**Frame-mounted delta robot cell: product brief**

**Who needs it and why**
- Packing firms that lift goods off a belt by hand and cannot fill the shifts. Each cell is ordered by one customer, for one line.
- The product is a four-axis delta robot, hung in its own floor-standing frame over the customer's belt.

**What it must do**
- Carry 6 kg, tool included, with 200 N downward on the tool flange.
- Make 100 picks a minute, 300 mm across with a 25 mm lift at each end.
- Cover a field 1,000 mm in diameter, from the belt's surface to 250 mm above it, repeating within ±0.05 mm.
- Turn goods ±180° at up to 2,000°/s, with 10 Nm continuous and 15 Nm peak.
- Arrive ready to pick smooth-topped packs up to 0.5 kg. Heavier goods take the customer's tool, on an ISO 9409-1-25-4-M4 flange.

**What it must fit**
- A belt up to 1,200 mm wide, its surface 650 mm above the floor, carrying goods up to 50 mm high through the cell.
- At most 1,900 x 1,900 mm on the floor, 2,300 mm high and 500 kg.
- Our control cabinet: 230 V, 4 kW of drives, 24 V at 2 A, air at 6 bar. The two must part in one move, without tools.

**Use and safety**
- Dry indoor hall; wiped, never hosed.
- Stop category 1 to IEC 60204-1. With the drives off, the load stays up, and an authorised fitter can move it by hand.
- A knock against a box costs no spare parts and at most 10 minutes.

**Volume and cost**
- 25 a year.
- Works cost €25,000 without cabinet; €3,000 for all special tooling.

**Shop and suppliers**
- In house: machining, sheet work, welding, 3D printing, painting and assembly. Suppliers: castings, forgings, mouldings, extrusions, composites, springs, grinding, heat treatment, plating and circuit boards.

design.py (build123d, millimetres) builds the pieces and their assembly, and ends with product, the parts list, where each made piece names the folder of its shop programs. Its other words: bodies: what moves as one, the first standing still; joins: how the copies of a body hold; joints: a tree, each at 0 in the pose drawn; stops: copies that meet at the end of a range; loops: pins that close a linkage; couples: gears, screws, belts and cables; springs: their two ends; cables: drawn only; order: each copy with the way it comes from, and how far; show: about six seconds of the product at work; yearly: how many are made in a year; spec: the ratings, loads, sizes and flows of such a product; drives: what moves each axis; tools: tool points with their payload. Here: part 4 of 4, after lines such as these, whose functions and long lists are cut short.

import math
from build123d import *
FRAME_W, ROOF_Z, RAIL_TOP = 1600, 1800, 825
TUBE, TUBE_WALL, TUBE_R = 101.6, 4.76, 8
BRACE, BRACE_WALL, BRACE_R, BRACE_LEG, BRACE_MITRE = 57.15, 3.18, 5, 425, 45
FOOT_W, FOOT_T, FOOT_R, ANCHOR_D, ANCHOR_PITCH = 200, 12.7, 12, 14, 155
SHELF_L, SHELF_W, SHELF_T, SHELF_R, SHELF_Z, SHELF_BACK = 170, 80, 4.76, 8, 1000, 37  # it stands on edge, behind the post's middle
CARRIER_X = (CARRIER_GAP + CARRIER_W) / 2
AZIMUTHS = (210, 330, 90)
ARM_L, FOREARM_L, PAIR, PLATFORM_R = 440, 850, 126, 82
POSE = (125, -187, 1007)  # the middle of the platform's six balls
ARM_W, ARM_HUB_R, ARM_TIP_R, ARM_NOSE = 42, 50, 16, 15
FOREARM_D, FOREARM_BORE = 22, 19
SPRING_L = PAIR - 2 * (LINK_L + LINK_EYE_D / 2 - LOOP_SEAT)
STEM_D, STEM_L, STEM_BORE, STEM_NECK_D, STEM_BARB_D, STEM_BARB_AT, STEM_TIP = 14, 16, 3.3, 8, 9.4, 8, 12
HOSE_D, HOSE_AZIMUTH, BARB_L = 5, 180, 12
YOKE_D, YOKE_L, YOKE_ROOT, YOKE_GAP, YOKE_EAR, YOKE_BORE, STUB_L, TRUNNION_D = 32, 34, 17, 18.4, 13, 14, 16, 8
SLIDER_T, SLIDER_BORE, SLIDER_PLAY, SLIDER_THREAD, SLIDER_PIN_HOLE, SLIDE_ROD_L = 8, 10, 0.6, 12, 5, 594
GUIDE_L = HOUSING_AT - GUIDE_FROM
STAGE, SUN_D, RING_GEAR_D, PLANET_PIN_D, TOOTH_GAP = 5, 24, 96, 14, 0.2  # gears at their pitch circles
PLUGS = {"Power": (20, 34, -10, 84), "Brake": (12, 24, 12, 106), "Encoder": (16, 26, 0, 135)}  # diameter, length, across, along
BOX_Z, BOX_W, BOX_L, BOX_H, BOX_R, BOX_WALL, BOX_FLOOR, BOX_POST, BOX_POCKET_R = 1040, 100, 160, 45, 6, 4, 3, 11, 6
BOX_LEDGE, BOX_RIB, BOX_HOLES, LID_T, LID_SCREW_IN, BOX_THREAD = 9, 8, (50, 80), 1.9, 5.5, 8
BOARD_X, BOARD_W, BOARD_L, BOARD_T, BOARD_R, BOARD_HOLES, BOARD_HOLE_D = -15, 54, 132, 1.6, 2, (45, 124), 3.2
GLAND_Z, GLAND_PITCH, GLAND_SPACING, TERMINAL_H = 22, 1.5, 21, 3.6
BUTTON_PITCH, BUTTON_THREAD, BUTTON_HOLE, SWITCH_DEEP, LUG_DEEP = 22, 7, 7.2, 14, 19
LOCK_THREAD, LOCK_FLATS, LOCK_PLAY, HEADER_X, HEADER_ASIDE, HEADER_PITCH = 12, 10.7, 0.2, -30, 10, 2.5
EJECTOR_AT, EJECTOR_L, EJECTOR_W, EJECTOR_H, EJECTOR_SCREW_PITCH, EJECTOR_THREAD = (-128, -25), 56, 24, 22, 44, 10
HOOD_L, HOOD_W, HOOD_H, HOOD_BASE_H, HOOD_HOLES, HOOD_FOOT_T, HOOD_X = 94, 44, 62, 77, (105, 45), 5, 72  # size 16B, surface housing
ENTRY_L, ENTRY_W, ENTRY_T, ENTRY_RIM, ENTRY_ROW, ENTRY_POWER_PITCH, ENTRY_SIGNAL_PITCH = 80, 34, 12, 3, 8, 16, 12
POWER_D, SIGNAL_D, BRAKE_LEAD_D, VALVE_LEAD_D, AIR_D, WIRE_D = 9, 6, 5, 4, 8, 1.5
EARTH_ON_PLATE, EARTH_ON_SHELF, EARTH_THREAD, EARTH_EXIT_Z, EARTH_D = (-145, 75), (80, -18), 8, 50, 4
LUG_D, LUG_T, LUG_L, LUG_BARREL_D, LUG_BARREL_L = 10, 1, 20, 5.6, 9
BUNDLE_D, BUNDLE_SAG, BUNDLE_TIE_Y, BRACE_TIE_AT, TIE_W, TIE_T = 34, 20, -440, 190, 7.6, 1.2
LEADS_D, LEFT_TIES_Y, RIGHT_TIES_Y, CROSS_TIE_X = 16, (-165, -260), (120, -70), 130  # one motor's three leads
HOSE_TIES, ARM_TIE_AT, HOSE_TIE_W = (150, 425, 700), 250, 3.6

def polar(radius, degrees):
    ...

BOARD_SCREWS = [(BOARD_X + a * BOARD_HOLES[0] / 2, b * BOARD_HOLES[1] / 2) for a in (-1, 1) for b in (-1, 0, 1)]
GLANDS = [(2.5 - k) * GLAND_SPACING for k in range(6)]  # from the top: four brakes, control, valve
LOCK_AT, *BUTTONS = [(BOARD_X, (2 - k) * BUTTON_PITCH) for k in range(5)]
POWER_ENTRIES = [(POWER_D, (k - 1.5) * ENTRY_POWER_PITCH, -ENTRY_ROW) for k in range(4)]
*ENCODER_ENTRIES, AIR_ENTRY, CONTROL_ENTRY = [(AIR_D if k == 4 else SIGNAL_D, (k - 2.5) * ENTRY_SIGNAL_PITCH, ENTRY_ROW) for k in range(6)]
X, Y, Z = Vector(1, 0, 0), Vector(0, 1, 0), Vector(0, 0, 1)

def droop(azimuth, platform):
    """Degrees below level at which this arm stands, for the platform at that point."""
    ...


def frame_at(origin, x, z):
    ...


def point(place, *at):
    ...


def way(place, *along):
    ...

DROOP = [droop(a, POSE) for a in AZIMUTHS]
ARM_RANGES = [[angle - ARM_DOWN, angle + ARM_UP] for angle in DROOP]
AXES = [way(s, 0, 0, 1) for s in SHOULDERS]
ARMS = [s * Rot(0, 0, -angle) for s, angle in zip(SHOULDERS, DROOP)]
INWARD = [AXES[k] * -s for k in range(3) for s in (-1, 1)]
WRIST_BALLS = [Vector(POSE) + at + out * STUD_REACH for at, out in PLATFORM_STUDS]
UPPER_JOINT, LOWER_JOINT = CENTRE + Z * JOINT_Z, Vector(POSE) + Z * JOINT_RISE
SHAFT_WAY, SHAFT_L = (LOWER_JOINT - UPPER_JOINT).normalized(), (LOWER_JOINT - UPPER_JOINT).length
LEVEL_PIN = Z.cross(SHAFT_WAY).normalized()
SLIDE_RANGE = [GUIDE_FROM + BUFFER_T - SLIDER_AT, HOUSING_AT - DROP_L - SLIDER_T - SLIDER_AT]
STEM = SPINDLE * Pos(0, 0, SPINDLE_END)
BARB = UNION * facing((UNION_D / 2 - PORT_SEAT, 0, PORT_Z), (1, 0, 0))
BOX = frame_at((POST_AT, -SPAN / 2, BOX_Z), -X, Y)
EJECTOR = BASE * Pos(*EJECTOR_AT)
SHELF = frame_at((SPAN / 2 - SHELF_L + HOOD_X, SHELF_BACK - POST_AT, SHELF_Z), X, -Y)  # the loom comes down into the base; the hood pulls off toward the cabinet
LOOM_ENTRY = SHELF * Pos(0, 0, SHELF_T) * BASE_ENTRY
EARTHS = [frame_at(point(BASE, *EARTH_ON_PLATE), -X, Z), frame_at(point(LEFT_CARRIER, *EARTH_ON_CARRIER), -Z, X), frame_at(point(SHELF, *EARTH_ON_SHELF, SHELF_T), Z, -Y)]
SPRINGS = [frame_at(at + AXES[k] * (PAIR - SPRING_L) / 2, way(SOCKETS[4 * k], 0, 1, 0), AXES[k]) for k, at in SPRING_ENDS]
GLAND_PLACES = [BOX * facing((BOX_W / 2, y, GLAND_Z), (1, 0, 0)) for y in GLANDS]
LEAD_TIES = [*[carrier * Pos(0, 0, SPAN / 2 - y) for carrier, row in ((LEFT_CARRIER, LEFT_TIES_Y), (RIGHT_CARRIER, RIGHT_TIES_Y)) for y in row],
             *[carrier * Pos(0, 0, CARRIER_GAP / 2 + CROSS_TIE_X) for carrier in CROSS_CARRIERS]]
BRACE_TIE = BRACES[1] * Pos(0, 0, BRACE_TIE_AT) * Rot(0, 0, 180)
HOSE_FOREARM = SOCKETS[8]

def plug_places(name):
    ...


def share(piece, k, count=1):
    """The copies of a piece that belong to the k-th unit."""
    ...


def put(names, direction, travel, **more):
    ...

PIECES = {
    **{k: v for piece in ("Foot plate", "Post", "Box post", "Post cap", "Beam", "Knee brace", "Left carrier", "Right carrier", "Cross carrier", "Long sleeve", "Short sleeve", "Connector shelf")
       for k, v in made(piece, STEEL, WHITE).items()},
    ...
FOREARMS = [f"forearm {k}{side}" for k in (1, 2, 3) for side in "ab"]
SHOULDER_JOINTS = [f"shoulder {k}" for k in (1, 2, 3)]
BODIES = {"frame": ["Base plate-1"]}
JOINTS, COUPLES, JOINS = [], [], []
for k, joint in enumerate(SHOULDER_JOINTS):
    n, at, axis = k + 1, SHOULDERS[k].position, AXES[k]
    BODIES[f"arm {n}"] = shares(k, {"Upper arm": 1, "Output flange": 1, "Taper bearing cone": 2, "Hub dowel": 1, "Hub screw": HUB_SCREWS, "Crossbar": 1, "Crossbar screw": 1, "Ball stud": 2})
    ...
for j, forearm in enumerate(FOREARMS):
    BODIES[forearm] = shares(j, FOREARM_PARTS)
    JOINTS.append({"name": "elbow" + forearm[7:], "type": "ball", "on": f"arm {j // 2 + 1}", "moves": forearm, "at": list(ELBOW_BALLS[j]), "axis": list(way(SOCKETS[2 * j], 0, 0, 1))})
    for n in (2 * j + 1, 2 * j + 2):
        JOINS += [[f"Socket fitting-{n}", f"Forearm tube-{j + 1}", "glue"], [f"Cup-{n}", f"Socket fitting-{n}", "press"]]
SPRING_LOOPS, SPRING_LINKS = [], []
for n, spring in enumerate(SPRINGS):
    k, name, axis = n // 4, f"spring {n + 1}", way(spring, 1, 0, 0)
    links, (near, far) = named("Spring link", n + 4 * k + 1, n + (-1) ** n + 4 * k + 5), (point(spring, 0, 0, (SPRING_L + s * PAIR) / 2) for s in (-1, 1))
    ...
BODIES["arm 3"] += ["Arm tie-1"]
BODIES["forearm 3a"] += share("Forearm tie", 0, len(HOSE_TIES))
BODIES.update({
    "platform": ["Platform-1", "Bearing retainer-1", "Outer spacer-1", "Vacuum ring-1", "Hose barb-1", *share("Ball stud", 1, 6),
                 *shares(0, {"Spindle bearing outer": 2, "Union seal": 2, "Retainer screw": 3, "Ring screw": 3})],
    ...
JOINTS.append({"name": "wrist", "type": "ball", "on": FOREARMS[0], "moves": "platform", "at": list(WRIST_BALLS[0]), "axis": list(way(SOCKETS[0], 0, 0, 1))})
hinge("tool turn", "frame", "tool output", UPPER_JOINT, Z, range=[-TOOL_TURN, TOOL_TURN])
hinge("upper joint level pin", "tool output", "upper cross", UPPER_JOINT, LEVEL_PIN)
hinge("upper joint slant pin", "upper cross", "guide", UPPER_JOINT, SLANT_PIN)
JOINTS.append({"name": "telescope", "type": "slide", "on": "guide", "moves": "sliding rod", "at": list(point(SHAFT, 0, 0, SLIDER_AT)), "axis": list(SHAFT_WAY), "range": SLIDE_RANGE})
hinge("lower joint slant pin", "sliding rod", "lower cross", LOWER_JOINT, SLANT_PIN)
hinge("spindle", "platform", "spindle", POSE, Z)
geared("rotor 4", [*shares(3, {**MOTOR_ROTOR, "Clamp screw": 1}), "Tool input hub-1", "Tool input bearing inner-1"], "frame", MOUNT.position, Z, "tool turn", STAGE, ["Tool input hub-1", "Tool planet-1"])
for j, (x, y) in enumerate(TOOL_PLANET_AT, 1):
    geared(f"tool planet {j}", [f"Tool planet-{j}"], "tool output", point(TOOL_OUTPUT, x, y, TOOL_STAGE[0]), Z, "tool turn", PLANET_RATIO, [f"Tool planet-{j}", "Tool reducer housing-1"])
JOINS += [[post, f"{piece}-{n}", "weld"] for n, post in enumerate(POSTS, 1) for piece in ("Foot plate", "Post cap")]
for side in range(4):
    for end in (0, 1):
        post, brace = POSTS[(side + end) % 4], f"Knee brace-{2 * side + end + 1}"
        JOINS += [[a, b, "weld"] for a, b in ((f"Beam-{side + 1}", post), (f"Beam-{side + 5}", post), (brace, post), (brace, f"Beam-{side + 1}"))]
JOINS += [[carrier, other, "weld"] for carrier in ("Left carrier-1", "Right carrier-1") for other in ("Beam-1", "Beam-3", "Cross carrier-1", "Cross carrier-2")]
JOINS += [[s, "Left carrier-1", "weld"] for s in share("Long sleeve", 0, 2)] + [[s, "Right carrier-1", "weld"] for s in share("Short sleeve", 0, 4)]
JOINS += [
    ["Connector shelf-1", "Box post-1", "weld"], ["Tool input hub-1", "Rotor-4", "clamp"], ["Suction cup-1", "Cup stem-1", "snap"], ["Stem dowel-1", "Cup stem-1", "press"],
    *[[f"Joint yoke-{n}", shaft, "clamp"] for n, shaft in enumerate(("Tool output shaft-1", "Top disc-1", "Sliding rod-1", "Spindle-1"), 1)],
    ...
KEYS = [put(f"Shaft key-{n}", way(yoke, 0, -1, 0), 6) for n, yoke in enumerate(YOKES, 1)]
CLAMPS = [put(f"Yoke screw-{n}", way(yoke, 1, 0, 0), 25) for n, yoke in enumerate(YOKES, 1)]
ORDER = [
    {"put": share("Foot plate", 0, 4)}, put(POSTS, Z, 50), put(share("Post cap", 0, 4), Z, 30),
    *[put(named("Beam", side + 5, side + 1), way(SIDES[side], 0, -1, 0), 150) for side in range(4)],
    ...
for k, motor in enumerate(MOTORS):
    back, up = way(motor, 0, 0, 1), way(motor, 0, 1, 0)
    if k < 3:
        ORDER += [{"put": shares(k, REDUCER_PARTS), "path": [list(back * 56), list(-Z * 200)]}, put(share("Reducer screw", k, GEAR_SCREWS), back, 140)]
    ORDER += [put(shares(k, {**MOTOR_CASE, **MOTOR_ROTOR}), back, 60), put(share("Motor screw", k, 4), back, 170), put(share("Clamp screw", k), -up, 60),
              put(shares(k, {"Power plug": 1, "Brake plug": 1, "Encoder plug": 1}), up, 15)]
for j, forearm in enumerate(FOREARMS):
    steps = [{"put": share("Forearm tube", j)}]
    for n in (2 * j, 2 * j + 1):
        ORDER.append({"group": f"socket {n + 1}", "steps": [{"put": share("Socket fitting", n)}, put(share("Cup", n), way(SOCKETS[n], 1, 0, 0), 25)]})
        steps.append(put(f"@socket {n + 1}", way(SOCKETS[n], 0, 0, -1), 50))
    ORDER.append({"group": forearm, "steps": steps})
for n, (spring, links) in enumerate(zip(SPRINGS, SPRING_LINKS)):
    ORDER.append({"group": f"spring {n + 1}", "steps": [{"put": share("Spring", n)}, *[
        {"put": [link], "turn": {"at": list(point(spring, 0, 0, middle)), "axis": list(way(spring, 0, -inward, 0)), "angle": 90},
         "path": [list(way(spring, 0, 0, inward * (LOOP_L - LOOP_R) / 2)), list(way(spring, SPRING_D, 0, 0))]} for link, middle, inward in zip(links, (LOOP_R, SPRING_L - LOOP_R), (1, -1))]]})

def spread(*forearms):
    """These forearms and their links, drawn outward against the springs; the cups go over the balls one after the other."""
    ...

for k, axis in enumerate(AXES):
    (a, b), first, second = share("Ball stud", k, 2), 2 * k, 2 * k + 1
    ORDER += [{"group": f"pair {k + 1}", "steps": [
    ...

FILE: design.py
ORDER += [
    {"group": "top disc", "steps": [{"put": ["Top disc-1"]}, put(share("Buffer", 0, 3), SHAFT_WAY, 30), KEYS[1]]},
    {"group": "shaft", "steps": [
        {"put": ["Bottom disc-1"]}, put(share("Buffer pin", 0, 3), -SHAFT_WAY, 30), put(share("Drop buffer", 0, 3), -SHAFT_WAY, 40),
        put(["Spline nut-1", "Sliding rod-1"], SHAFT_WAY, SLIDE_ROD_L), put(share("Spline screw", 0, 4), SHAFT_WAY, 30),
        put("Slider-1", -SHAFT_WAY, 20), put("Slider washer-1", -SHAFT_WAY, 10), put("Slider screw-1", -SHAFT_WAY, 25),
        put(share("Guide rod", 0, 3), -SHAFT_WAY, GUIDE_L), put("@top disc", -SHAFT_WAY, 30),
        put(["Joint yoke-1", "Joint cross-1", "Joint yoke-2"], -SHAFT_WAY, 30), CLAMPS[1], KEYS[2], put(["Joint yoke-3", "Joint cross-2", "Joint yoke-4"], SHAFT_WAY, 30), CLAMPS[2]]},
    {"put": ["@shaft"], "path": [list(-Z * 30), list(SHAFT_WAY * SHAFT_L)]}, CLAMPS[0],
    {"group": "union", "steps": [{"put": ["Vacuum ring-1"]}, put("Union seal-1", -Z, 15), put("Union seal-2", Z, 15)]},
    {"group": "stem", "steps": [{"put": ["Cup stem-1"]}, put("Stem dowel-1", Z, 15), {"put": ["O-ring-1"], "in_place": "opened"}]},
    {"group": "platform", "steps": [
        {"put": ["Platform-1"]}, put(["Spindle bearing outer-1", "Spindle bearing inner-1"], Z, 40), put("Outer spacer-1", Z, 30), put("Bearing spacer-1", Z, 30),
        put(["Spindle bearing outer-2", "Spindle bearing inner-2"], Z, 30), put("@union", -Z, 20), put(share("Ring screw", 0, 3), -Z, 50),
        put("Spindle-1", -Z, 90), put("Lock nut-1", Z, 30), put("Bearing retainer-1", Z, 30), put(share("Retainer screw", 0, 3), Z, 30), KEYS[3],
        *[put(f"Ball stud-{j + 7}", -inward, 20) for j, inward in enumerate(INWARD)],
        put("@stem", -Z, 20), put(share("Stem screw", 0, 4), -Z, 40), put("Hose barb-1", way(BARB, 0, 0, 1), 15), put("Suction cup-1", -Z, 30)]},
    # The brakes hold the arms at 50 degrees down, and the platform hangs on the drop buffers, while one pair after another is spread over its balls.
    put("@platform", -Z, 40, aside=spread(*range(len(FOREARMS)))), CLAMPS[3],
]
ORDER += [put(share(piece, k), way(earth, 0, 0, 1), 20) for k, earth in enumerate(EARTHS) for piece in ("Earth washer", "Earth lug", "Earth screw")]
ORDER += [put(["Connector base-1", "Entry seal-1"], -Y, 30), put(share("Connector screw", 0, 4), -Y, 100), put(["Connector hood-1", "Entry seal-2"], -Y, 30),
          {"group": "box", "steps": [{"put": ["Brake box-1"]}, put(share("Cable gland", 0, len(GLANDS)), -X, 20)]}, put("@box", Y, 30), put(share("Box screw", 0, 4), Y, 60),
          put("Brake board-1", Y, 50), put(share("Board screw", 0, len(BOARD_SCREWS)), Y, 50),
          {"group": "lid", "steps": [{"put": ["Box lid-1"]}, put("Key switch-1", Y, 30), put("Key switch nut-1", -Y, 25), put(share("Release button", 0, 4), -Y, 30), put(share("Button nut", 0, 4), Y, 20)]},
          put("@lid", Y, 40), put(share("Lid screw", 0, 4), Y, 20),
          {"put": ["Brace tie-1", "Carrier tie-1", "Arm tie-1", *share("Lead tie", 0, len(LEAD_TIES)), *share("Forearm tie", 0, len(HOSE_TIES))], "in_place": "tied"}]

# Supplies, all from the control cabinet through the connector on the right front post. The robot's lines and its earth end in the fixed base, the cabinet's in the hood:
#   230 V three-phase from four 1 kW servo drives, 6.6 A rated and 20 A peak each: one screened 4 x 1.5 mm2 power cable (9 mm) to each motor's power plug.
#     Each drive hangs on a 16 A breaker, and guards its motor against overload by its current and the encoder's temperature sensor.
#     A shoulder's drive limits it to 160 Nm, in work and in a stop; 6 kg at 2 g asks 152. While it is off, its dynamic brake shorts the windings, so that a released arm only sinks.
#   5 V 0.2 A and the 3.6 V backup cell, from each drive: one screened encoder cable (6 mm) to each motor's encoder plug, on the far side of the bundle from the power.
#   24 V 2 A from the cabinet's supply: the 7-core control cable (6 mm) to the brake board's J1, with the drives' four brake relays and the vacuum output.
#     J2 to J5 feed the four brakes (0.42 A each, 5 mm cables); a 43 V clamp lets each coil's current die in under 20 ms. J6 feeds the ejector's solenoid (0.04 A).
#     J1 to J6 are keyed plugs with screw terminals, fitted once the cables are through their glands.
#     The buttons in the lid, on J7 to J10, release the brakes only while the key switch, on J11, is on; their leads are long enough to lay the lid aside.
#   Air at 6 bar: the 8 mm tube to the ejector; its vacuum hose follows arm 3 and one forearm to the ring under the platform, which feeds the cup through the spindle.
#   Earth: each power cable earths its motor; one 2.5 mm2 lead earths the frame from the connector, and another the base plate from the frame, each on a screw of its own.
#   The stop button on the cabinet's door drops a two-channel safety relay (stop category 1): the drives ramp down together along the path, within their limit, and 0.3 s later it cuts them and the brakes.
BUNDLE_TOP = ROOF_Z + TUBE + BUNDLE_D / 2
DOWN_BRACE = way(BRACE_TIE, 0, 0, 1)
BUNDLE = [((CARRIER_X, BUNDLE_TIE_Y + 40, BUNDLE_TOP), -Y), ((CARRIER_X, BUNDLE_TIE_Y - 20, BUNDLE_TOP), -Y), ((290, -605, 1905), (0.7, -0.6, -0.45)), ((335, -672, 1790), (0.4, -0.15, -0.9)),
          *[(point(BRACE_TIE, BUNDLE_SAG, (BRACE + BUNDLE_D) / 2, z), DOWN_BRACE) for z in (-290, -140, 5)], ((645, -706, 1370), -Z), ((636, -720, 1220), (-0.15, -0.25, -1))]
POWER_STRANDS, ENCODER_STRANDS, BRAKE_STRANDS = (26, 69, 111, 154), (232, 257, 283, 308), (186, 206, 334, 354)  # degrees round the bundle
LEAD_STRANDS = {POWER_D: 90, AIR_D: 90, SIGNAL_D: 212, BRAKE_LEAD_D: 325, VALVE_LEAD_D: 270}


def route(body, *stations):
    return [[body, list(Vector(at)), list(Vector(heading).normalized())] for at, heading in stations]


def in_bundle(x, y):
    """The way of one strand down the bundle, from its place in the bundle's section."""
    across, stations = X, []
    for at, heading in BUNDLE:
        place = frame_at(Vector(at), across, heading)
        across = way(place, 1, 0, 0)
        stations.append((point(place, x, y, 0), heading))
    return stations


def on_rim(d, degrees):
    return in_bundle(*polar((BUNDLE_D - d) / 2, degrees))


def tied(d, *ties):
    """The way of a lead under these lead ties."""
    x, y = polar((LEADS_D - d) / 2, LEAD_STRANDS[d])
    return [(point(LEAD_TIES[k], x, y + (TUBE + LEADS_D) / 2, z), way(LEAD_TIES[k], 0, 0, 1)) for k in ties for z in (-TIE_W, TIE_W)]


def from_plug(name, k):
    place = plug_places(name)[k]
    return point(place, 0, 0, PLUGS[name][1]), way(place, 0, 0, 1)


def from_lug(k):
    return point(EARTHS[k], LUG_L, 0, LUG_T + LUG_BARREL_D / 2), way(EARTHS[k], 1, 0, 0)


def into_base(entry):
    _, x, y = entry
    return [(point(LOOM_ENTRY, x, y, z), -Z) for z in (ENTRY_T + 10, 4 - HOOD_W)]


def into_box(gland):
    terminal = point(BOX, BOARD_X + BOARD_W / 2, GLANDS[gland], BOX_LEDGE + BOARD_T + TERMINAL_H)
    return [(point(GLAND_PLACES[gland], 0, 0, z), X) for z in (23, -8)] + [(terminal, X)]


def down_to_box(gland):
    """The leads to the lower glands hang outside those to the upper."""
    return [(point(GLAND_PLACES[gland], 0, 0, 48 + 6 * gland) + Z * (25 + 6 * gland), -Z), *into_box(gland)]


def lid_lead(at, side):
    """From a switch's lug, in a loop across the box, to its header."""
    (x, y), lug, pin = at, 2 * side, HEADER_ASIDE + side * HEADER_PITCH / 2
    low, high, far = BOX_H + LID_T - LUG_DEEP, BOX_H - 8, BOX_W / 4
    stations = [((x, y + lug, low), (0, 0, -1)), ((x + 7, y + lug, low - 6), (1, 0, 0)), ((far, y + lug, low - 2), (1, 0, 0)), ((far + 7, y + (lug + pin) / 2, (low - 2 + high) / 2), (0, 1, 1)),
                ((far, y + pin, high), (-1, 0, 0)), ((HEADER_X + 8, y + pin, high), (-1, 0, 0)), ((HEADER_X, y + pin, high - 8), (0, 0, -1)), ((HEADER_X, y + pin, BOX_LEDGE + BOARD_T), (0, 0, -1))]
    return [(point(BOX, *p), way(BOX, *heading)) for p, heading in stations]


def backward(stations):
    return [(at, -Vector(heading)) for at, heading in stations[::-1]]


def cable(d, stations, finish="black rubber"):
    return {"d": d, "finish": finish, "through": route("frame", *stations)}


POWER_WAYS = [
    [((-360, 20, 1850), (0.3, -0.3, 1)), ((-280, -65, 1945), (0.6, -0.8, 0)), *tied(POWER_D, 0, 1),
     ((-185, -315, 1918), (1, -0.2, -0.15)), ((0, -290, 1835), X), ((120, -285, 1900), (0.7, 0, 0.7)), ((195, -305, 1950), (0.7, -0.7, 0))],
    [((85, -440, 1850), (0, 0.2, 1)), ((100, -350, 1960), (0.1, 1, 0.2)), ((170, -255, 1965), X), ((230, -320, 1942), (0, -1, -0.3))],
    [((298, 245, 1840), (0, 0.1, 1)), ((262, 210, 1935), (-0.6, -0.8, 0.1)), *tied(POWER_D, 2, 3), ((232, -230, 1922), -Y)],
    [((45, -198, 1975), (0.6, -0.3, -0.7)), *tied(POWER_D, 4), ((212, -260, 1930), (0.4, -1, 0))]]
ENCODER_WAYS = [
    [((-428, 80, 1760), (-0.1, -0.1, 1)), ((-388, 50, 1850), (0.5, -0.4, 1)), ((-292, -70, 1938), (0.6, -0.8, 0)), *tied(SIGNAL_D, 0, 1),
     ((-185, -330, 1910), (1, -0.2, -0.2)), ((-10, -310, 1800), X), ((105, -305, 1885), (0.6, 0, 0.8)), ((185, -325, 1925), (0.8, -0.6, -0.1))],
    [((62, -475, 1850), (0, 0.2, 1)), ((80, -350, 1975), (0.1, 1, 0.2)), ((170, -238, 1975), X), ((243, -315, 1935), (0, -1, -0.5))],
    [((325, 230, 1840), (-0.2, 0.1, 1)), ((262, 195, 1922), (-0.7, -0.7, 0)), *tied(SIGNAL_D, 2, 3), ((226, -230, 1907), -Y)],
    [((30, -210, 2000), (0.5, -0.3, -0.8)), *tied(SIGNAL_D, 4), ((205, -265, 1914), (0.45, -1, 0))]]
BRAKE_WAYS = [
    [((-366, 45, 1850), (0.3, -0.3, 1)), ((-272, -60, 1940), (0.6, -0.8, 0)), ((-232, -122, 1926), (0.3, -1, -0.8)), *tied(BRAKE_LEAD_D, 0, 1),
     ((-185, -303, 1909), (1, -0.2, -0.15)), ((0, -280, 1828), X), ((122, -295, 1893), (0.7, 0, 0.7)), ((185, -315, 1935), (0.7, -0.7, 0))],
    [((92, -462, 1850), (0, 0.2, 1)), ((112, -355, 1950), (0.1, 1, 0.2)), ((168, -270, 1957), X), ((216, -325, 1932), (0, -1, -0.4))],
    [((310, 220, 1840), (-0.1, 0.1, 1)), ((272, 190, 1925), (-0.7, -0.7, 0)), *tied(BRAKE_LEAD_D, 2, 3), ((240, -230, 1909), -Y)],
    [((28, -192, 1985), (0.6, -0.3, -0.7)), *tied(BRAKE_LEAD_D, 4), ((220, -258, 1918), (0.4, -1, 0))]]
CABLES = [
    *[cable(POWER_D, [from_plug("Power", k), *POWER_WAYS[k], *on_rim(POWER_D, POWER_STRANDS[n]), *into_base(POWER_ENTRIES[3 - n])]) for k, n in enumerate((3, 1, 0, 2))],
    *[cable(SIGNAL_D, [from_plug("Encoder", k), *ENCODER_WAYS[k], *on_rim(SIGNAL_D, ENCODER_STRANDS[n]), *into_base(ENCODER_ENTRIES[n])]) for k, n in enumerate((0, 3, 2, 1))],
    *[cable(BRAKE_LEAD_D, [from_plug("Brake", k), *BRAKE_WAYS[k], *on_rim(BRAKE_LEAD_D, BRAKE_STRANDS[n]), *down_to_box(k)]) for k, n in enumerate((0, 1, 2, 3))],
    cable(SIGNAL_D, [*backward(into_base(CONTROL_ENTRY)), ((628, -712, 1078), Y), ((636, -682, 1045), (0.2, 0.2, -1)), *into_box(4)], "grey rubber"),
    cable(VALVE_LEAD_D, [(point(EJECTOR, 0, 0, 2 * EJECTOR_H - 4), Z), ((-118, -30, 1895), (0.3, 0.7, 0.6)), ((-30, 60, 1918), (1, 0.2, -0.1)), *tied(VALVE_LEAD_D, 5),
                         ((208, -10, 1922), (0.2, -1, 0)), ((220, -170, 1925), -Y), *in_bundle(0, -(AIR_D + VALVE_LEAD_D) / 2), *down_to_box(5)]),
    cable(AIR_D, [(point(EJECTOR, -10, EJECTOR_W / 2 + 12, EJECTOR_H / 2), Y), ((-143, -25, 1830), (0.1, 0.1, 1)), ((-70, 50, 1928), (1, 0.5, 0.1)), *tied(AIR_D, 5),
                  ((210, -8, 1932), (0.2, -1, 0)), ((224, -170, 1936), -Y), *in_bundle(0, 0), *into_base(AIR_ENTRY)], "#9fb4c4 plastic"),
    *[cable(WIRE_D, lid_lead(at, side), "red plastic") for at in (LOCK_AT, *BUTTONS) for side in (-1, 1)],
    cable(EARTH_D, [from_lug(0), (point(EARTHS[0], LUG_L + 24, 0, 26), (-0.35, 0, 1)), *backward([from_lug(1)])], "#8db82c plastic"),
    cable(EARTH_D, [from_lug(2), (point(SHELF, EARTH_ON_SHELF[0] + 2, 24, 30), -Y), (point(SHELF, EARTH_ON_SHELF[0] - 2, 10, EARTH_EXIT_Z), way(SHELF, -0.6, -1, 0.4)),
                    (point(SHELF, HOOD_L / 2 + 7.5, 0, SHELF_T + EARTH_EXIT_Z), -X)], "#8db82c plastic"),
    {"d": HOSE_D, "finish": "#55585a plastic", "through": [
        *route("frame", (point(EJECTOR, 10, EJECTOR_W / 2 + 12, EJECTOR_H / 2), Y), ((-120, 20, 1762), (0.1, 1, -0.1)), ((-110, 90, 1725), (0.3, 0.6, -0.8))),
        *route("arm 3", *[(point(ARMS[2], *at), way(ARMS[2], *to)) for at, to in (((20, 0, -36), (1, -0.1, 0.15)), ((ARM_TIE_AT, 0, -(ARM_W + HOSE_D) / 2 - 1), (1, 0, 0)), ((ARM_L - 70, 25, -55), (1, 0.3, -0.7)))]),
        *route("forearm 3a", *[(point(HOSE_FOREARM, *at), way(HOSE_FOREARM, *to)) for at, to in (
            ((-42, 0, 45), (0.1, 0, 1)), *[((-(FOREARM_D + HOSE_D) / 2 - 1, 0, z), (0, 0, 1)) for z in HOSE_TIES], ((-34, 0, FOREARM_L - 40), (-0.2, 0, 1)))]),
        *route("platform", (point(BARB, 0, 0, 74) + Vector(0, 24, 2), (0.6, -0.8, -0.7)), (point(BARB, 0, 0, 44) + Vector(0, 3, -8), (1, -0.3, 0.1)), (point(BARB, 0, 0, BARB_L), way(BARB, 0, 0, -1)))]},
]


def reach_to(x, y, z, turn, seconds):
    return {"move": {**{joint: round(DROOP[k] - droop(AZIMUTHS[k], (x, y, z)), 1) for k, joint in enumerate(SHOULDER_JOINTS)}, "tool turn": turn}, "seconds": seconds}


PICK, PLACE, CARRY_Z, WORK_Z = (-400, -300), (380, 90), 1000, 850
ARM_TORQUE = 3.18 * STAGE ** 2 * 0.94
TOOL_RATED, TOOL_PEAK = 10, 15  # the drive limits the current to the motor's rated 3.18 Nm; the rated torque twists the telescopic shaft by 0.5 to 1 degree

product = {
    "name": "Four-axis delta robot in its frame",
    "yearly": 25,
    "pieces": PIECES,
    "bodies": BODIES,
    "joins": JOINS,
    "joints": JOINTS,
    "couples": COUPLES,
    "loops": [*[{"between": [forearm, "platform"], "type": "ball", "at": list(at), "axis": list(AXES[j // 2])} for j, (forearm, at) in enumerate(zip(FOREARMS, WRIST_BALLS)) if j],
              *[{"between": ["lower cross", "spindle"], "at": list(LOWER_JOINT + LEVEL_PIN * s * (YOKE_D + YOKE_GAP) / 4), "axis": list(LEVEL_PIN)} for s in (-1, 1)], *SPRING_LOOPS],
    "stops": [*[{"joint": "telescope", "at": at, "between": ["Slider-1", buffer]} for at, buffer in zip(SLIDE_RANGE, ("Buffer-1", "Drop buffer-1"))],
              *[{"joint": joint, "at": at, "between": [f"Upper arm-{k + 1}", pin]} for k, joint in enumerate(SHOULDER_JOINTS) for at, pin in zip(ARM_RANGES[k], share("Stop pin", k, 2))]],
    "springs": [{"copy": f"Spring-{n}", "from": [f"spring {n}", list(spring.position)], "to": [f"spring {n}", list(point(spring, 0, 0, SPRING_L))]} for n, spring in enumerate(SPRINGS, 1)],
    "drives": [*[{"joint": joint, "by": [f"Stator core-{n}", f"Rotor-{n}"], "rated": int(ARM_TORQUE), "peak": int(3 * ARM_TORQUE), "speed": 720, "brake": True} for n, joint in enumerate(SHOULDER_JOINTS, 1)],
               {"joint": "tool turn", "by": ["Stator core-4", "Rotor-4"], "rated": TOOL_RATED, "peak": TOOL_PEAK, "speed": 2000, "brake": True}],
    # The rating is the spindle's, tool included. The cup that is fitted lifts 49 N, enough for goods of 0.5 kg at full speed; heavier goods take a larger tool on the same flange.
    "tools": [{"on": "Spindle-1", "at": list(STEM.position), "payload_kg": 6}],
    "cables": CABLES,
    "order": ORDER,
    "show": [reach_to(*PICK, CARRY_Z, -90, 0.9), reach_to(*PICK, WORK_Z, -90, 0.4), reach_to(*PICK, CARRY_Z, -90, 0.4), reach_to(*PLACE, CARRY_Z, 100, 1), reach_to(*PLACE, WORK_Z, 100, 0.4),
             reach_to(*PLACE, CARRY_Z, 100, 0.4), reach_to(60, -490, CARRY_Z, 0, 0.8), reach_to(60, -490, WORK_Z, 0, 0.4), reach_to(60, -490, CARRY_Z, 0, 0.4), reach_to(*POSE, 0, 0.9)],
    "spec": {"grams": 421000, "size": [FRAME_W - TUBE + FOOT_W, FRAME_W - TUBE + FOOT_W, None], "volts": 230, "watts": 4000,
             "loads": [{"joint": "tool turn", "newton_metres": TOOL_PEAK}, {"on": "Spindle-1", "newtons": 200, "way": [0, 0, -1], "at": list(STEM.position)}],
             "flows": [{"of": "air", "bar": -0.85, "in": list(point(BARB, 0, 0, BARB_L - 2)), "out": list(point(STEM, 0, 0, 2 - STEM_L - STEM_TIP)), "bore": 2}]},
}
